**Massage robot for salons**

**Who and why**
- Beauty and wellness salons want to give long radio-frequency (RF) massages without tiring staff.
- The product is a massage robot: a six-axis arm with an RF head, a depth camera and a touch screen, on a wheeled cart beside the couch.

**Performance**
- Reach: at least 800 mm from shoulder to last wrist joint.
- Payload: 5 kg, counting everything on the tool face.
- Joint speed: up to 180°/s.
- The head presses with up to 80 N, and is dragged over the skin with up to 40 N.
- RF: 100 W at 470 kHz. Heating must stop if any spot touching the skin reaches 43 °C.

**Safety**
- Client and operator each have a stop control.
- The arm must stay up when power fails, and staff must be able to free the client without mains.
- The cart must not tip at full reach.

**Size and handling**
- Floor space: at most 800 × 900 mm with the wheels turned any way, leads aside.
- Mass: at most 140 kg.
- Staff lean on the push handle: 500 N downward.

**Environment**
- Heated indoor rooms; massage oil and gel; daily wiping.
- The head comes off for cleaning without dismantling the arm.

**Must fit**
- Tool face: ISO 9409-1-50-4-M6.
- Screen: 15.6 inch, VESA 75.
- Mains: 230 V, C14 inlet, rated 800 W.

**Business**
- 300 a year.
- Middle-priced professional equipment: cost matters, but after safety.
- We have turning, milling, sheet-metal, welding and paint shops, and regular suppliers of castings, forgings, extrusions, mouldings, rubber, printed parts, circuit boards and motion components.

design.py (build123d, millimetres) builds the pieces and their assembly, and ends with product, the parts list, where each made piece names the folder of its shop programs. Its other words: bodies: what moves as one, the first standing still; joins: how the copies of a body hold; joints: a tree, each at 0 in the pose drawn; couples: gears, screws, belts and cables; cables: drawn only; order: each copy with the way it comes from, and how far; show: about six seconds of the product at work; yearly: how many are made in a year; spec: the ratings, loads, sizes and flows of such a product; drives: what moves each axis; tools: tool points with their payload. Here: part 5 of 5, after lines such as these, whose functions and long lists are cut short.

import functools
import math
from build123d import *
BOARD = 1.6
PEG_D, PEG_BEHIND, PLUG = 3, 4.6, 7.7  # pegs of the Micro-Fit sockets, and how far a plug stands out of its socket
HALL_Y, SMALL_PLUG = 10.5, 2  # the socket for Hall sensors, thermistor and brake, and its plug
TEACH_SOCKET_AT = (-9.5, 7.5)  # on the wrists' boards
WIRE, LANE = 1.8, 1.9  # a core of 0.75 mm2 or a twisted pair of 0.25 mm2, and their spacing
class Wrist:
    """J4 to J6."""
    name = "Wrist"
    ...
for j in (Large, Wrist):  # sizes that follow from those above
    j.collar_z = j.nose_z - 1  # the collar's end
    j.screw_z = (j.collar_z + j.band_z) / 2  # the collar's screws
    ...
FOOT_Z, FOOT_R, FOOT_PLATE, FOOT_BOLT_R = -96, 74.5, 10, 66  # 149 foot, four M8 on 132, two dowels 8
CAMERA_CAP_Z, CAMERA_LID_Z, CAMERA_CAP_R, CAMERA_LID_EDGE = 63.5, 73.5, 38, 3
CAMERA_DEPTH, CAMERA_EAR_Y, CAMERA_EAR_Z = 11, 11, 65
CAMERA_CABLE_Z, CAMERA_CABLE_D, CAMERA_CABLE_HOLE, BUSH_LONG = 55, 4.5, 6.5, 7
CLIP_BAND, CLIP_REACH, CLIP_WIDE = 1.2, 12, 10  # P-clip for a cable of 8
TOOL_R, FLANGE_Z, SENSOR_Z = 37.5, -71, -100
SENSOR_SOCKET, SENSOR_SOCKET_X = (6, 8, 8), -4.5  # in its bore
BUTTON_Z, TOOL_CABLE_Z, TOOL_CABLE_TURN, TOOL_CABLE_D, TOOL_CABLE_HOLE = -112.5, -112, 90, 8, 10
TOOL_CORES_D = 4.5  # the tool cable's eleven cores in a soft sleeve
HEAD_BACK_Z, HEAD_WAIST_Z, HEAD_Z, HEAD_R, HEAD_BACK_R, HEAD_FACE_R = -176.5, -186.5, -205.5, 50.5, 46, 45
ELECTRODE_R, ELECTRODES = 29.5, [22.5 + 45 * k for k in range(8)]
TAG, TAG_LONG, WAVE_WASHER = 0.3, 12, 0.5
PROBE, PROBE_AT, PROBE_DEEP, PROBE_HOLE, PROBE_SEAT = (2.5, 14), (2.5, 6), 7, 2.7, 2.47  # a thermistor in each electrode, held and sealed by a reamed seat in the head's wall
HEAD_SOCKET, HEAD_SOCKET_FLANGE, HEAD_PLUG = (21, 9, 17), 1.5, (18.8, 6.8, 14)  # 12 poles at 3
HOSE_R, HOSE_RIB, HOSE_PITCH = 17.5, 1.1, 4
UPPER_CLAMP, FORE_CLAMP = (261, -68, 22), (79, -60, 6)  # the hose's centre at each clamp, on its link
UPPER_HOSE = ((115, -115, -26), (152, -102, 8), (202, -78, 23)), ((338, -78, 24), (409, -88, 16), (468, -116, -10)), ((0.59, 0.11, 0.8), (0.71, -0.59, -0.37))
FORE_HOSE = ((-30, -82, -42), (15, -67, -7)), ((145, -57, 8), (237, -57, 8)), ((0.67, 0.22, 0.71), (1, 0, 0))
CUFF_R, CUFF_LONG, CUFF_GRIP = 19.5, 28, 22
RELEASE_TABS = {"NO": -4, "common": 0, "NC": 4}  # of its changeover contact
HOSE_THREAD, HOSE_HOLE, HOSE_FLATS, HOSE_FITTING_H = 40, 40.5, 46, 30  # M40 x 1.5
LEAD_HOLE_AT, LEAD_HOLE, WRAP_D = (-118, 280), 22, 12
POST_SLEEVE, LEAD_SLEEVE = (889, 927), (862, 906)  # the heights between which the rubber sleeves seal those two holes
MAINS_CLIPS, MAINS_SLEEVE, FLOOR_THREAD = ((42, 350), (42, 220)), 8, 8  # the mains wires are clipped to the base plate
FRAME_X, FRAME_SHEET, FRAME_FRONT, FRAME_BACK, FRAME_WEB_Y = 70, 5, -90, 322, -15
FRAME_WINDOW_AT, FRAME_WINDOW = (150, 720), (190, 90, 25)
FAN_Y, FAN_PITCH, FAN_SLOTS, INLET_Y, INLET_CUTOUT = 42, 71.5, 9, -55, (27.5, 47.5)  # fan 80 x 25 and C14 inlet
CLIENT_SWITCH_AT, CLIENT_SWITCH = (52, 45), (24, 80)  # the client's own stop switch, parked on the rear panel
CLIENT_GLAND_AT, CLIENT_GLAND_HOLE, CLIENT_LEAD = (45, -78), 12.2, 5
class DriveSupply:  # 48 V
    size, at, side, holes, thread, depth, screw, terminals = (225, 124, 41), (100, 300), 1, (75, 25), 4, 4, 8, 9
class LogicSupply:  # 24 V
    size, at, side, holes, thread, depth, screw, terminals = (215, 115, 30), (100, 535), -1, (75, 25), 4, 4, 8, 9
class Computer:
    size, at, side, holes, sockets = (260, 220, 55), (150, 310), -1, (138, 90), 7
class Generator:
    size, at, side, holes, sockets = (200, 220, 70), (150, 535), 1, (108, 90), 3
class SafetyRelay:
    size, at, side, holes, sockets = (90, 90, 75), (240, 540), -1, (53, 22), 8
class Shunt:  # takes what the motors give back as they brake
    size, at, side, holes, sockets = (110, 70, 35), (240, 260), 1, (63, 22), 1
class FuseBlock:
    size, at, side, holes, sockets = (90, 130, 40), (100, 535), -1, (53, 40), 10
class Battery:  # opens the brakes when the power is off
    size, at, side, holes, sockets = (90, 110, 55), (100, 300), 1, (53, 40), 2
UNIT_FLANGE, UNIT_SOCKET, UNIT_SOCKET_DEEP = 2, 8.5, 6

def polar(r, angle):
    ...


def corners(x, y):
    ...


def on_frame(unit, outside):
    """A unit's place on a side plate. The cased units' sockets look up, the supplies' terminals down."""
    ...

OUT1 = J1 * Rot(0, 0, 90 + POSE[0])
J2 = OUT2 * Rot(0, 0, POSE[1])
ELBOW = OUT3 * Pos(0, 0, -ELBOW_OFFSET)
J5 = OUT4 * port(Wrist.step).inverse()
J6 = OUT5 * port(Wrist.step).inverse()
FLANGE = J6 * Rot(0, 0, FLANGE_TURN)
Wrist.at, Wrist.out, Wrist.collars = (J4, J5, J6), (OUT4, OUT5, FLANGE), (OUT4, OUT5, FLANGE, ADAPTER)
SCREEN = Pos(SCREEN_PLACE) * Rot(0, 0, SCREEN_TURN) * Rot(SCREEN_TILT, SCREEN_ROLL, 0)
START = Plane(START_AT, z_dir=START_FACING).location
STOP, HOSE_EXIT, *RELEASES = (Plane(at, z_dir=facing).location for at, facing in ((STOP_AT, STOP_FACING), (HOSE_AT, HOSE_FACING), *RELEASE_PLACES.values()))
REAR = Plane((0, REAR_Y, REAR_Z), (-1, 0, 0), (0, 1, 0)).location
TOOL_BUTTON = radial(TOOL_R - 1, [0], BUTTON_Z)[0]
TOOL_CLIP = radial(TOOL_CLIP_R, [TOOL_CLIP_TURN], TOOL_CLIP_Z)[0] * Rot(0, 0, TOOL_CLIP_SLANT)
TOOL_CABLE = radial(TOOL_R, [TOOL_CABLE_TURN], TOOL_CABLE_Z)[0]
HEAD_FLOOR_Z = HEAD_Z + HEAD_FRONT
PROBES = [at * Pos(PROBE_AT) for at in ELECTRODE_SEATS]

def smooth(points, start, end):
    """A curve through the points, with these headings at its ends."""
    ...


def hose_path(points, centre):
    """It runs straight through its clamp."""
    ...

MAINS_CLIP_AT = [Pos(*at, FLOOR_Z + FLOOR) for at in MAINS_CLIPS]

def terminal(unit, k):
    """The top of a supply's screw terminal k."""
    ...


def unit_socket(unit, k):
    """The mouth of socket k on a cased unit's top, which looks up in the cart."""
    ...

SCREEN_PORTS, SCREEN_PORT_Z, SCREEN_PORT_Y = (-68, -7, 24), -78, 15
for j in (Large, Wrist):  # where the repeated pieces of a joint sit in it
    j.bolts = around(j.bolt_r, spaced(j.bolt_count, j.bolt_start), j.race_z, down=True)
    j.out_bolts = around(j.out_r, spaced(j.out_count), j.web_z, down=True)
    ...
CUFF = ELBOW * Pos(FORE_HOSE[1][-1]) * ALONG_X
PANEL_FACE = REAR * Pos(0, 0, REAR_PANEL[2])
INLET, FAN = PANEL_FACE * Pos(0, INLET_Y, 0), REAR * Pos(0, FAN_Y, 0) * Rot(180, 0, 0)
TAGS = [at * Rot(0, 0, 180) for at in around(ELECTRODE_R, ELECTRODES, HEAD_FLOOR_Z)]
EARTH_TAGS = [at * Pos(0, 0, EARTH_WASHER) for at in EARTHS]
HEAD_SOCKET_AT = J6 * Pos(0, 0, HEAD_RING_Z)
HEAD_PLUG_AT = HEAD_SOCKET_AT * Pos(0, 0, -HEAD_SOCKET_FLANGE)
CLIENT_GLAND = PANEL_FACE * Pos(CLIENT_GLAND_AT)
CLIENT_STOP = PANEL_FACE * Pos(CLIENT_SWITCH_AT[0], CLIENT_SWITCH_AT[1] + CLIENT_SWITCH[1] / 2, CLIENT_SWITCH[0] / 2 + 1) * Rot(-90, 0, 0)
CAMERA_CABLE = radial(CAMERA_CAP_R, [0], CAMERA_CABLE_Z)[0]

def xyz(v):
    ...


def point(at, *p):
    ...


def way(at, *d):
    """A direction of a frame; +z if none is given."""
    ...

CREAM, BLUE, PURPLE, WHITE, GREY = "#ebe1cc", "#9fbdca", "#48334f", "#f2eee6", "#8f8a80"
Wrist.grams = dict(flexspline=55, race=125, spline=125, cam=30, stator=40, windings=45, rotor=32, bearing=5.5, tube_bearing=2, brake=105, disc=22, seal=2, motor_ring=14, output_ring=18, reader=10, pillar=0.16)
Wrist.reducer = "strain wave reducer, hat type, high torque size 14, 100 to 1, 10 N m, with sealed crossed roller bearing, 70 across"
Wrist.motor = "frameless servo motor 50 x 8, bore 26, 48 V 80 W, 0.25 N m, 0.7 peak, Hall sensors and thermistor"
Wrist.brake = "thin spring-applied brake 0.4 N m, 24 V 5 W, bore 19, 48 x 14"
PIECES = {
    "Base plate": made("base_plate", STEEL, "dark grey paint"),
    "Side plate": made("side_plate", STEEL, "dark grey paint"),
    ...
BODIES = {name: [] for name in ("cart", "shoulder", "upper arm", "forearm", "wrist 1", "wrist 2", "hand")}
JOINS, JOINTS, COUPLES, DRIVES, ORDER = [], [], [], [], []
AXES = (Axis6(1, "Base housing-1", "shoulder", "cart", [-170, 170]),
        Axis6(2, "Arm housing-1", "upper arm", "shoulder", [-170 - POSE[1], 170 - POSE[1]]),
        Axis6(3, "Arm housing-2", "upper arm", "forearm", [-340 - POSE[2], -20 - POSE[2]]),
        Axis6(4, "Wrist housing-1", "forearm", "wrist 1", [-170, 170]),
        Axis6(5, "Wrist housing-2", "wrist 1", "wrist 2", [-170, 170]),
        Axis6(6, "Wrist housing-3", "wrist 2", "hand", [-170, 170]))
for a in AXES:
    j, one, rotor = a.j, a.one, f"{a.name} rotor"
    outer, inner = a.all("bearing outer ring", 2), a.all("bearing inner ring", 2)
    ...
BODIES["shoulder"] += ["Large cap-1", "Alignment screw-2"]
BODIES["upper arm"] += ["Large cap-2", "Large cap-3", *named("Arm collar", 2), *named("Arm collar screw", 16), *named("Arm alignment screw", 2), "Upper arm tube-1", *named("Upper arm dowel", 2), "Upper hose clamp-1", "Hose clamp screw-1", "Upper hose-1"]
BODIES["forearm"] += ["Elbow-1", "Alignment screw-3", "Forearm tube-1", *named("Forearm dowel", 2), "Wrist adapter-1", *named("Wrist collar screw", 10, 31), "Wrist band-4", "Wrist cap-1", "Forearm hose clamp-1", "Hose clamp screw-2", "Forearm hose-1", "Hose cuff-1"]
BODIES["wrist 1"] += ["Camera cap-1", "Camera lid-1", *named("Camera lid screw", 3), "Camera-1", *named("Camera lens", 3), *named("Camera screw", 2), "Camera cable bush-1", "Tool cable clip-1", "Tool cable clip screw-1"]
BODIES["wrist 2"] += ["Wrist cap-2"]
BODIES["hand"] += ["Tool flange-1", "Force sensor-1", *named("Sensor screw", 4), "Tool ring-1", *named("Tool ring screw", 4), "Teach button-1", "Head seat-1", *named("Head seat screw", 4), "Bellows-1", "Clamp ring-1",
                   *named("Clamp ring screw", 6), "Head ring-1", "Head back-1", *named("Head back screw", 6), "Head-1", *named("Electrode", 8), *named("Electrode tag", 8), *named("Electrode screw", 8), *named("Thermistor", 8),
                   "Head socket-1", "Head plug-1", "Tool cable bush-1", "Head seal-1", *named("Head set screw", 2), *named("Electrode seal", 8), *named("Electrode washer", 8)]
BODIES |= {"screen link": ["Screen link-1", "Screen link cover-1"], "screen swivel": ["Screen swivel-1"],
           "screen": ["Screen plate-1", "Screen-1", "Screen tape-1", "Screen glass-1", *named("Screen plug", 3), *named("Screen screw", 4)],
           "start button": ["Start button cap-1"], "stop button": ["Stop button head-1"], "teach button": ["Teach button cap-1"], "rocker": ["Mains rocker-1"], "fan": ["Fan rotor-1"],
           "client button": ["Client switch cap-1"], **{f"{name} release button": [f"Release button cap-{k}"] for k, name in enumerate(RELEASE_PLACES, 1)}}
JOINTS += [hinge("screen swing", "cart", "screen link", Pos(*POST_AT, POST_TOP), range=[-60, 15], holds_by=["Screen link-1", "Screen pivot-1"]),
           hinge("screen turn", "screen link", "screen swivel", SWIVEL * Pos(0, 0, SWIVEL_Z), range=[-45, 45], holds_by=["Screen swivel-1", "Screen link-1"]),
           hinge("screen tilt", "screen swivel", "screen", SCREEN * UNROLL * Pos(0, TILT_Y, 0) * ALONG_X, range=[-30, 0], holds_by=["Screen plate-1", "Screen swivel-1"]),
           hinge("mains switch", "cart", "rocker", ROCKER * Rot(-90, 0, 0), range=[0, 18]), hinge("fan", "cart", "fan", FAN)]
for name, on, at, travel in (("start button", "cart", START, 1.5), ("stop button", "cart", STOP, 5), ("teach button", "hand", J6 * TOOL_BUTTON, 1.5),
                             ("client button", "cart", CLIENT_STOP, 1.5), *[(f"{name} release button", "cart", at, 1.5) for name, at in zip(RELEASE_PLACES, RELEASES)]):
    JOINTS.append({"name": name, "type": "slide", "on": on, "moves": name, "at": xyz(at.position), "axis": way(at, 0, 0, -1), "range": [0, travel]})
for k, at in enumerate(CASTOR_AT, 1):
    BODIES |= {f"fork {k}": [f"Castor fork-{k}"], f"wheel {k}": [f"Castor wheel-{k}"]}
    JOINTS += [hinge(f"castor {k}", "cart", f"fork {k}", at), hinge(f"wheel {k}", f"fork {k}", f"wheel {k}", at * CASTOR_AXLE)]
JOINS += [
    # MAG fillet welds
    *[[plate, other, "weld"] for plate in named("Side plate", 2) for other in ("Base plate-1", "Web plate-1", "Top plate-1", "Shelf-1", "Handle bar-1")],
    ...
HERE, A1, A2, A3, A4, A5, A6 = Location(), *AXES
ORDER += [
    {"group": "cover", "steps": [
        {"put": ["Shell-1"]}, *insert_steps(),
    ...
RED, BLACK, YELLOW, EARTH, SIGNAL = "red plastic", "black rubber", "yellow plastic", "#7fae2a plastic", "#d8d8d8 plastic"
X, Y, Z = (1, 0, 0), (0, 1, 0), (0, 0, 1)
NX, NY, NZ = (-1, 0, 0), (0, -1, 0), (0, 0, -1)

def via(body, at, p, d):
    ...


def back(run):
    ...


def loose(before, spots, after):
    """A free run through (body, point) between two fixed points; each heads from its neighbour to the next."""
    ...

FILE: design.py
def faired(before, spots, after):
    """The same for a hose or a thick cable, which lies in one smooth curve."""
    curve = smooth([before[1], *[p for _, p in spots], after[1]], before[2], after[2])
    return [before, *[[body, xyz(Vector(p)), xyz(curve.tangent_at(Vector(p)))] for body, p in spots], after]


def coiled(start, sweep, first, last):
    """A service loop about the tool's axis, from one (radius, height) to another."""
    steps, grow, rise, run = round(sweep / 60), last[0] - first[0], last[1] - first[1], []
    for share in (k / steps for k in range(steps + 1)):
        r = first[0] + share * grow
        run.append(via("hand", J6 * Rot(0, 0, start + share * sweep), (r, 0, first[1] + share * rise), tuple(Vector(grow, r * math.radians(sweep), rise).normalized())))
    return run


def on(body, *points):
    return [(body, p) for p in points]


def cable(d, finish, run):
    return {"d": d, "finish": finish, "through": run}


def plug_z(j):
    return j.board_z + BOARD + j.plug_h


def side_by_side(*colours):
    """Each lead's place across its bundle, and its colour."""
    return [(LANE * (k - (len(colours) - 1) / 2), colour) for k, colour in enumerate(colours)]


def sleeved(run, k, spread=1.7):
    """One of three wires in the sleeve that takes this run."""
    across, up = polar(spread, 120 * k)
    return [[body, xyz(Plane(p, z_dir=d).from_local_coords((across, up, 0))), d] for body, p, d in run]


def down_the_tube(a, x):
    """From the socket at a board's centre, through its plug and the wire tube, and out of the output flange."""
    j = a.j
    return [*[via(a.body, a.at, (x, y, plug_z(j)), NY) for y in (j.mouth_y, j.bend)], via(a.body, a.at, (x, 0, plug_z(j) - j.bend), NZ), via(a.output, a.out, (0, x, j.web_z), NZ)]


def out_of_the_port(a, y):
    """From the socket at a board's notch, through its plug, down beside the motor and into the port."""
    j, level = a.j, max(0, a.j.seat_top + 4.5)
    return [*[via(a.body, a.at, (x, y, plug_z(j)), X) for x in (j.mouth_x, j.mouth_x + PLUG)], via(a.body, a.at, (j.down_r, y, plug_z(j) - j.bend), NZ),
            via(a.body, a.at, (j.down_r, y, level + j.bend), NZ), via(a.body, a.at, (j.down_r + j.bend, y, level), X)]


def up_to_the_board(a, r, y, z, socket_y, plug):
    """From a lead's root, outward, and up through the far notch to its plug and socket."""
    j, notch_y = a.j, min(socket_y, a.j.notch_w / 2 - 1 - (HALL_Y + 2.5 - socket_y) / 2)
    return [*[via(a.body, a.at, (-x, y, z), NX) for x in (math.sqrt(r * r - y * y), j.down_r - j.bend)], via(a.body, a.at, (-j.down_r, y, z + j.bend), Z),
            via(a.body, a.at, (-j.down_r, notch_y, plug_z(j) - j.bend), Z), *[via(a.body, a.at, (-x, socket_y, plug_z(j)), X) for x in (j.mouth_x + plug, j.mouth_x - 3)]]


def socket(unit, k, out=True, beside=0):
    """The end of a lead at a cased unit."""
    x, y, z = unit_socket(unit, k)
    return via("cart", on_frame(unit, True), (x - UNIT_SOCKET_DEEP, y, z + beside), X if out else NX)


def riser(unit, k, x, top):
    """From a low unit's socket, out and up in front of the units above it."""
    start = socket(unit, k)
    _, y, z = start[1]
    return [start, cart((start[1][0], y, z + 10), Z), cart((unit.side * x, y, z + 75), Z), cart((unit.side * x, y, top), Z)]


def jumper(start, end):
    """An arch between two sockets that look up."""
    a, b = Vector(start[1]), Vector(end[1])
    return [start, cart(tuple((a + b) / 2 + (0, 0, 15 + (b - a).length / 3)), tuple((b - a).normalized())), end]


def screw_terminal(unit, k, out=True):
    x, y, z = terminal(unit, k)
    return via("cart", on_frame(unit, False), (x + 3, y, z - 0.5), X if out else NX)


def turned_up(unit, k):
    """From a supply's terminal, down and round into the room between the side plates."""
    start = screw_terminal(unit, k)
    x, y, z = start[1]
    return [start, cart((x - 20 * unit.side, y, z - 24), (-unit.side, 0, 0)), cart((x - 40 * unit.side, y, z), Z)]


def cart(p, d):
    return via("cart", HERE, p, d)


def through_window(y, side, up=0):
    """Through a side plate's window, from the inside out."""
    return cart((side * (FRAME_X + FRAME_SHEET / 2), y, FRAME_WINDOW_AT[1] - 25 + up), (side, 0, 0))


def out_by_window(y, side, up=0):
    """From the inside out, and down."""
    return [through_window(y, side, up), cart((side * (FRAME_X + 32), y, FRAME_WINDOW_AT[1] - 55 + up), NZ)]


def across(y, up=0):
    """From the left side's units through both windows to the right side's."""
    return [*back(out_by_window(y, -1, up)), *out_by_window(y, 1, up)]


def release_tab(at, tab, out=True):
    """The end of a lead at a release button."""
    return via("cart", at, (RELEASE_TABS[tab], 0, -27), NZ if out else Z)


def into_the_foot(lane):
    """From the left side's units to the board of J1."""
    return [*back(out_by_window(85 + lane, -1, 20)), via("cart", OUT1, (0, lane, FOOT_Z - 40), Z), *back(down_the_tube(A1, lane))]


TRUNK = side_by_side(RED, RED, BLACK, BLACK, YELLOW, SIGNAL, YELLOW)  # from the cart to J3: 48 V, its minus, the stop and wrist release lines, CAN, and the release lines of J1 to J3
SOURCES = [*[[socket(FuseBlock, 0, beside=LANE * (k - 1.5))] for k in range(4)], [socket(SafetyRelay, 2)], riser(Computer, 0, 130, 600)]
CABLES = [cable(WIRE, colour, source + into_the_foot(lane)) for source, (lane, colour) in zip(SOURCES, TRUNK)]
CABLES += [cable(0.9, YELLOW, [release_tab(at, "NO"), *sleeved([cart((-115, 50, 640), (0.3, 1, 0)), *into_the_foot(TRUNK[-1][0])], k, 0.5)]) for k, at in enumerate(RELEASES[1:])]
for lane, colour in TRUNK:
    CABLES += [cable(WIRE, colour, out_of_the_port(A1, lane) + back(down_the_tube(A2, lane))),
               cable(WIRE, colour, out_of_the_port(A2, lane) + back(out_of_the_port(A3, -lane)))]
for lane, colour in side_by_side(RED, BLACK, YELLOW, SIGNAL):  # from J3 to J6: 48 V, its minus, the stop and wrist release lines, and CAN
    CABLES += [cable(WIRE, colour, [*down_the_tube(A3, lane), via("forearm", ELBOW, (40, lane, 0), X), *back(out_of_the_port(A4, lane))]),
               cable(WIRE, colour, down_the_tube(A4, lane) + back(out_of_the_port(A5, lane))),
               cable(WIRE, colour, down_the_tube(A5, lane) + back(out_of_the_port(A6, lane)))]
for lane, colour in side_by_side(RED, BLACK, SIGNAL):  # to the force sensor
    CABLES.append(cable(WIRE, colour, [*down_the_tube(A6, lane), via("hand", FLANGE, (0, lane, FLANGE_Z + 20), NZ),
                                       *[via("hand", FLANGE, (SENSOR_SOCKET_X, lane, z), NZ) for z in (FLANGE_Z + 4, FLANGE_Z - SENSOR_SOCKET[2] / 2)]]))
for side, colour in ((1, SIGNAL), (-1, BLACK)):  # both leads of the teach button
    (x, y), top = TEACH_SOCKET_AT, Wrist.board_z + BOARD
    CABLES.append(cable(1, colour, [via("wrist 2", J6, (x + 0.6 * side, y, top + 4), Z), via("wrist 2", J6, (x / 2 + 0.6 * side, y / 3, top + 10), (0.7, -0.7, 0)), via("wrist 2", J6, (0.6 * side, -2.2, top), NZ),
                                    *[via("hand", FLANGE, (2.2, 0.6 * side, z), NZ) for z in (Wrist.web_z, SENSOR_Z - 2)], via("hand", J6 * TOOL_BUTTON, (2.5 * side, 0, -23), Z)]))
for a in AXES:  # three phases; Hall sensors and thermistor; brake
    j, root, half = a.j, a.j.stator_r - a.j.rim, a.j.hall_d / 2
    CABLES += [cable(j.phase_d, YELLOW, up_to_the_board(a, root, y * half, j.lead_z + z * half, j.phase_y + k * j.phase_pitch, PLUG)) for k, (y, z) in enumerate(corners(1, 1)[:3], -1)]
    CABLES += [cable(j.hall_d, SIGNAL, up_to_the_board(a, root, half, j.lead_z + half, HALL_Y - 1.5, SMALL_PLUG)),
               cable(1.4, BLACK, up_to_the_board(a, j.brake_r, j.notch_w / 2 - 2.5, j.case_top + 4, HALL_Y + 2.5, SMALL_PLUG))]


def along_the_hose(body, at, points, centre, shift=0):
    """From end to end of a still length of hose."""
    path = hose_path(points, centre)
    return [via(body, at, tuple(path.position_at(k / 8) + (0, 0, shift)), tuple(path.tangent_at(k / 8))) for k in range(9)]


# The hose is fast in its fitting on the cart and in its two clamps. Its two free loops take up the turning of J1 and J2, and of J3; they lie in bends of three diameters.
# The lower one is 1015 long and needs 785 taut at the ends of the ranges; that at the elbow is 515 and needs 380
ON_UPPER_ARM, ON_FOREARM = ("upper arm", J2, UPPER_HOSE, UPPER_CLAMP), ("forearm", ELBOW, FORE_HOSE, FORE_CLAMP)
LOWER_LOOP = faired(via("cart", HOSE_EXIT, (0, 0, HOSE_FITTING_H), Z),
                    on("cart", (-298, 207, 745), (-345, 266, 749), (-368, 336, 773), (-369, 385, 829), (-356, 395, 898), (-324, 370, 956), (-283, 313, 985), (-256, 247, 986), (-189, 173, 996)),
                    along_the_hose(*ON_UPPER_ARM)[0])
ELBOW_LOOP = faired(along_the_hose(*ON_UPPER_ARM)[-1],
                    on("upper arm", (93, 463, 1243), (46, 512, 1270), (-11, 521, 1314), (-58, 487, 1358), (-78, 423, 1385)), along_the_hose(*ON_FOREARM)[0])
CABLES += [cable(2 * HOSE_R - 2, f"{GREY} plastic", loop) for loop in ([via("cart", HOSE_EXIT, (0, 0, HOSE_FITTING_H / 4), Z), *LOWER_LOOP], ELBOW_LOOP)]


def in_the_hose(shift):
    """From the cuff back to the cart, inside the hose."""
    return back([via("cart", HOSE_EXIT, (shift, 0, -20), Z), *LOWER_LOOP[:-1], *along_the_hose(*ON_UPPER_ARM, shift), *ELBOW_LOOP[1:-1], *along_the_hose(*ON_FOREARM, shift),
                 via("forearm", CUFF, (-shift, 0, CUFF_LONG - CUFF_GRIP), Z)])


# The two cables don't slide in the hose: their own loops beyond the cuff take up the turning of the wrist. A clip on the camera cap parts the tool cable's into two.
# That for J5 and J6 is 520 long and needs 415 taut at the ends of their ranges; that for J4 is 410 and needs 300
IN_THE_CLIP = [via("wrist 1", J5 * TOOL_CLIP, (0, y, CLIP_BAND + TOOL_CABLE_D / 2), Y) for y in (-CLIP_WIDE / 2, CLIP_WIDE / 2)]
HAND_LOOP = faired(via("hand", J6 * TOOL_CABLE, (0, 0, BUSH_LONG), Z),
                   on("hand", (47, -199, 1336), (39, -175, 1337), (45, -150, 1320)) + on("wrist 2", (42, -141, 1291), (30, -142, 1263), (9, -147, 1244))
                   + on("wrist 1", (-16, -146, 1246), (-29, -137, 1261), (-24, -120, 1281), (-3, -104, 1291), (17, -85, 1294), (35, -65, 1285),
                        (47, -44, 1270), (58, -27, 1250), (57, -23, 1222), (48, -36, 1205), (48, -65, 1198), (64, -79, 1190)), IN_THE_CLIP[0])
WRIST_LOOP = faired(IN_THE_CLIP[1],
                    on("wrist 1", (97, -58, 1165)) + on("forearm", (11, 5, 1179), (-9, -9, 1176), (-13, -34, 1177), (6, -55, 1184), (36, -50, 1191),
                                                        (51, -28, 1200), (58, -13, 1225), (57, -9, 1248), (47, -2, 1269), (34, 7, 1289)), in_the_hose(4)[0])
CAMERA_RUN = loose(via("wrist 1", J5 * CAMERA_CABLE, (0, 0, BUSH_LONG), Z),
                   on("wrist 1", (49, -117, 1166), (21, -113, 1145), (-3, -99, 1126), (-8, -69, 1124)) + on("forearm", (3, -39, 1141), (4, -18, 1168), (-28, -10, 1225), (-12, -12, 1282)), in_the_hose(-5)[0])

# The tool cable's jacket ends behind its bush. Its cores go on in a soft sleeve, coiled in the seat, so that the socket and the bellows can be drawn 120 off it
JACKET_END = via("hand", J6 * TOOL_CABLE, (0, 0, -10), NZ)
SEAT_COIL = ((-5, 14, -112), (-14, 1, -113), (-12, -15, -118), (3, -21, -123), (17, -12, -123), (16, 13, -121), (1, 21, -120), (-16, 14, -119), (-20, -4, -121), (-8, -15, -130), (4, -10, -140))
SERVICE_LOOP = faired(JACKET_END, on("hand", *[point(J6, *p) for p in SEAT_COIL]), via("hand", HEAD_SOCKET_AT, (6, -1, HEAD_SOCKET[2] - HEAD_SOCKET_FLANGE), NZ))
TOOL_RUN = [*back([JACKET_END]), *HAND_LOOP, *WRIST_LOOP[:-1], *in_the_hose(4), *back([through_window(190, -1, 45)]), *out_by_window(205, 1, 25), socket(Generator, 0, False)]
CABLES += [
    cable(TOOL_CABLE_D, BLACK, TOOL_RUN),
    cable(TOOL_CORES_D, BLACK, SERVICE_LOOP),
    cable(CAMERA_CABLE_D, BLACK, [via("wrist 1", J5, (18, 0, CAMERA_LID_Z - 0.3 - CAMERA_DEPTH), (0.6, 0, -0.8)), via("wrist 1", J5 * CAMERA_CABLE, (0, 0, -4), Z), *CAMERA_RUN[:-1], *in_the_hose(-5),
                                  *back(riser(Computer, 2, 130, 690))]),
]
# From the head's plug: the nubs take the two poles in turn, and each thermistor has both leads. All lie in a coil, so that the head can be held 70 off its back while it is plugged in
for k, (tag, probe) in enumerate(zip(TAGS, PROBES)):
    angle = ELECTRODES[k]
    x, y = polar(1, angle - 135)
    start = via("hand", HEAD_PLUG_AT, (8 * x, 2.5 * y, -PLUG), NZ)
    CABLES.append(cable(1.2, (RED, BLACK)[k % 2], [start, *coiled(angle - 45, 360, (6, HEAD_FLOOR_Z + 4), (17, HEAD_FLOOR_Z + 5)), via("hand", J6 * tag, (10, 0, TAG), (0, -0.7, -0.7))]))
    CABLES += [cable(0.6, colour, [start, *coiled(angle - 45, 330, (7 + 0.3 * side, HEAD_FLOOR_Z + 7), (17 + 0.3 * side, HEAD_FLOOR_Z + 7)), via("hand", J6 * probe, (-4, 0.4 * side, PROBE_DEEP - PROBE[1] - 4), X),
                                   via("hand", J6 * probe, (0, 0.4 * side, PROBE_DEEP - PROBE[1]), Z)]) for side, colour in ((1, SIGNAL), (-1, BLACK))]

# The screen's three leads hang in loops and run down together in a spiral wrap.
WRAP = [*loose(via("screen swivel", HERE, (-214, 186, 1122), (-0.2, -0.7, -0.7)), on("screen swivel", (-224, 165, 1098)) + on("cart", (-224, 163, 1066), (-208, 180, 1030), (-160, 235, 985)),
               cart((*LEAD_HOLE_AT, LEAD_SLEEVE[1] + 5), NZ)), cart((*LEAD_HOLE_AT, LEAD_SLEEVE[0] - 5), NZ)]
LOOPS = (on("screen", (-302, 109, 1062), (-287, 130, 1041), (-262, 145, 1055)), on("screen", (-321, 162, 1062), (-337, 143, 1032), (-304, 150, 1018), (-274, 152, 1050)), on("screen", (-303, 195, 1050), (-280, 172, 1040), (-258, 170, 1068)))
CABLES.append(cable(WRAP_D, f"{WHITE} plastic", WRAP))
for x, loop, d, end in zip(SCREEN_PORTS, LOOPS, (6, 4, 4), (back(riser(Computer, 4, 160, 620)), back(riser(Computer, 5, 160, 620)), [socket(FuseBlock, 5, False)])):
    CABLES.append(cable(d, BLACK, [*loose(via("screen", SCREEN, (x, SCREEN_PORT_Y, SCREEN_PORT_Z - 24), NZ), loop + on("screen swivel", (-243, 172, 1105)), WRAP[1])[:-1], *WRAP[2:], *end]))

# The cart's own wiring. The mains wires keep to its floor and the supplies, 200 below the tool cable.
LIVE, NEUTRAL, GROUND = [via("cart", INLET, p, NZ) for p in ((-4, 14, -32), (4, 14, -32), (0, -11.5, -32))]
INLET_SLEEVE = [cart((20, 410, 185), (0.3, -0.6, -0.75)), *[via("cart", at, (0, y, CLIP_BAND + MAINS_SLEEVE / 2), NY) for at in MAINS_CLIP_AT for y in (10, -10)], cart((42, 160, 140), (0, -0.8, 0.6))]
SUPPLY_SLEEVE = [cart((2, 128, 215), Z), cart((-25, 100, 300), (-0.35, -0.35, 0.87)), cart((-53, 72, 385), Z)]
CABLES += [cable(MAINS_SLEEVE, BLACK, run) for run in (INLET_SLEEVE, SUPPLY_SLEEVE)]
for k, (start, colour) in enumerate(((LIVE, "brown plastic"), (NEUTRAL, "blue plastic"), (GROUND, EARTH))):
    CABLES += [cable(2.8, colour, [start, *sleeved(INLET_SLEEVE, k), screw_terminal(DriveSupply, k, False)]),
               cable(2.8, colour, [*turned_up(DriveSupply, k)[:2], *sleeved(SUPPLY_SLEEVE, k), screw_terminal(LogicSupply, k, False)])]
CLIENT_LOOP = [via("cart", CLIENT_STOP, (0, 0, -CLIENT_SWITCH[1]), NZ), via("cart", PANEL_FACE, (75, -90, 45), (0.1, -1, 0.2)), via("cart", PANEL_FACE, (55, -190, 85), (-0.5, 0, 0.85)), via("cart", PANEL_FACE, (45, -120, 95), (0, 1, -0.3))]
CABLES += [
    cable(2.8, EARTH, [GROUND, cart((95, 370, 380), (0, -0.6, 0.8)), via("cart", EARTH_TAGS[0], (11, 0, 1.8), (-1, 0, -0.1))]),
    cable(2.8, EARTH, [GROUND, via("cart", REAR, (-25, INLET_Y + 25, -50), (-0.7, 0.7, 0)), via("cart", EARTH_TAGS[1], (10, 0, TAG), NZ)]),
    # 48 V
    cable(6, RED, [*turned_up(DriveSupply, 7), cart((10, 90, 420), (0, 0.2, 1)), cart((-5, 215, 640), (-0.3, 0.3, 0.9)), *out_by_window(225, -1), socket(SafetyRelay, 3, False)]),
    cable(6, RED, jumper(socket(SafetyRelay, 0), socket(FuseBlock, 9, False))),
    cable(5, RED, [socket(FuseBlock, 1), *across(100, 8), socket(Generator, 2, False)]),
    cable(5, RED, [socket(FuseBlock, 2), *across(110, 16)[:-1], *back(riser(Shunt, 0, 157, 640))]),
    # 24 V
    cable(5, RED, [*turned_up(LogicSupply, 7), cart((-15, 130, 640), Z), *out_by_window(130, -1), socket(FuseBlock, 7, False)]),
    cable(4, RED, jumper(socket(FuseBlock, 8), socket(SafetyRelay, 1, False))),
    cable(4, RED, [*jumper(socket(FuseBlock, 4), back(riser(Computer, 1, 135, 580))[0]), *back(riser(Computer, 1, 135, 580))[1:]]),
    cable(3, RED, [socket(FuseBlock, 3), *across(120, 24)[:-1], *back(riser(Battery, 0, 157, 640))]),
    *[cable(1.6, colour, [socket(FuseBlock, 6, beside=x), *back(out_by_window(145 + x, -1)), cart((x - 20, 220, 640), (0, 0.8, -0.6)), cart((x, 400, 420), (0, 0.5, -0.85)), via("cart", FAN, (x, -39.8, 12), Y)])
      for x, colour in ((1, RED), (-1, BLACK))],
    # the computer's leads to the generator and the safety relay
    cable(4, SIGNAL, [*riser(Computer, 3, 130, 620), *across(155, 10)[1:], socket(Generator, 1, False)]),
    cable(4, SIGNAL, [*riser(Computer, 6, 160, 585)[:-1], *jumper(riser(Computer, 6, 160, 585)[-1], socket(SafetyRelay, 4, False))]),
    # the stop button, the client's switch, the start button, and the chain of release buttons on the battery
    cable(5, YELLOW, [via("cart", STOP, (0, 0, -47), NZ), cart((-105, 90, 770), (0, 1, -0.1)), cart((-112, 240, 690), (0, 0.5, -0.85)), socket(SafetyRelay, 5, False)]),
    cable(CLIENT_LEAD, BLACK, [*CLIENT_LOOP, *[via("cart", CLIENT_GLAND, (0, 0, z), NZ) for z in (25, -15)], cart((-115, 350, 330), (-0.1, -0.3, 0.95)), *jumper(cart((-112, 325, 580), Z), socket(SafetyRelay, 7, False))]),
    *[cable(1.6, colour, [via("cart", START, (2.5 * side, 0, -27), NZ), cart((100, 235 + side, 780), NZ), *back([through_window(222 + side, 1, 40)]), *out_by_window(222 + side, -1, 40), socket(SafetyRelay, 6, False, side)])
      for side, colour in ((1, SIGNAL), (-1, BLACK))],
    cable(1.6, RED, [*riser(Battery, 1, 157, 640), *back(across(75, 34)[1:-1]), cart((-110, 30, 735), (0, -1, 0)), release_tab(RELEASES[0], "common", False)]),
    *[cable(1.6, RED, [release_tab(upper, "NC"), cart(tuple((upper * Pos(0, 0, -50)).position + (lower.position - upper.position) / 2), NZ), release_tab(lower, "common", False)]) for upper, lower in zip(RELEASES, RELEASES[1:])],
    cable(1.6, YELLOW, [release_tab(RELEASES[0], "NO"), cart((-118, 30, 728), (0, 1, -0.2)), cart((-118, 205, 660), (0, 0.5, -0.85)), socket(SafetyRelay, 2, False, LANE)]),
]

product = {
    "name": "Massage robot",
    "yearly": 300,
    "pieces": PIECES,
    "bodies": BODIES,
    "joins": JOINS,
    "joints": JOINTS,
    "couples": COUPLES,
    "drives": DRIVES,
    "tools": [{"on": "Tool flange-1", "at": point(J6, 0, 0, FLANGE_Z), "payload_kg": 5}],  # the arm's rating; the sensor and the head are part of it
    "cables": CABLES,
    "order": ORDER,
    "show": [
        {"move": {"J1": -13, "J2": 72, "J3": -39, "J4": -62, "J5": -8}, "seconds": 1.5},
        {"move": {"J1": -12, "J2": 88, "J3": -37, "J4": -44, "J5": -7}, "seconds": 0.6},
        {"move": {"J1": -32, "J2": 92, "J3": -44, "J4": -50, "J5": -15, "J6": -90}, "seconds": 0.9},
        {"move": {"J1": 10, "J2": 93, "J3": -44, "J4": -46, "J5": 2, "J6": 90}, "seconds": 1.3},
        {"move": {"J1": -10, "J2": 95, "J3": -53, "J4": -53, "J5": -7, "J6": 0}, "seconds": 0.8},
        {"move": {"J1": 0, "J2": 0, "J3": 0, "J4": 0, "J5": 0}, "seconds": 1.5},
    ],
    "spec": {
        "grams": 114000,  # an estimate: an arm of 18 kg, a head of 1, and a cart of 95
        "volts": 230,
        "watts": 800,
        "loads": [{"on": "Head-1", "newtons": 80, "way": way(J6), "at": point(J6, 0, 0, HEAD_Z)}, {"on": "Handle-1", "newtons": 500, "way": [0, 0, -1]}],
    },
}
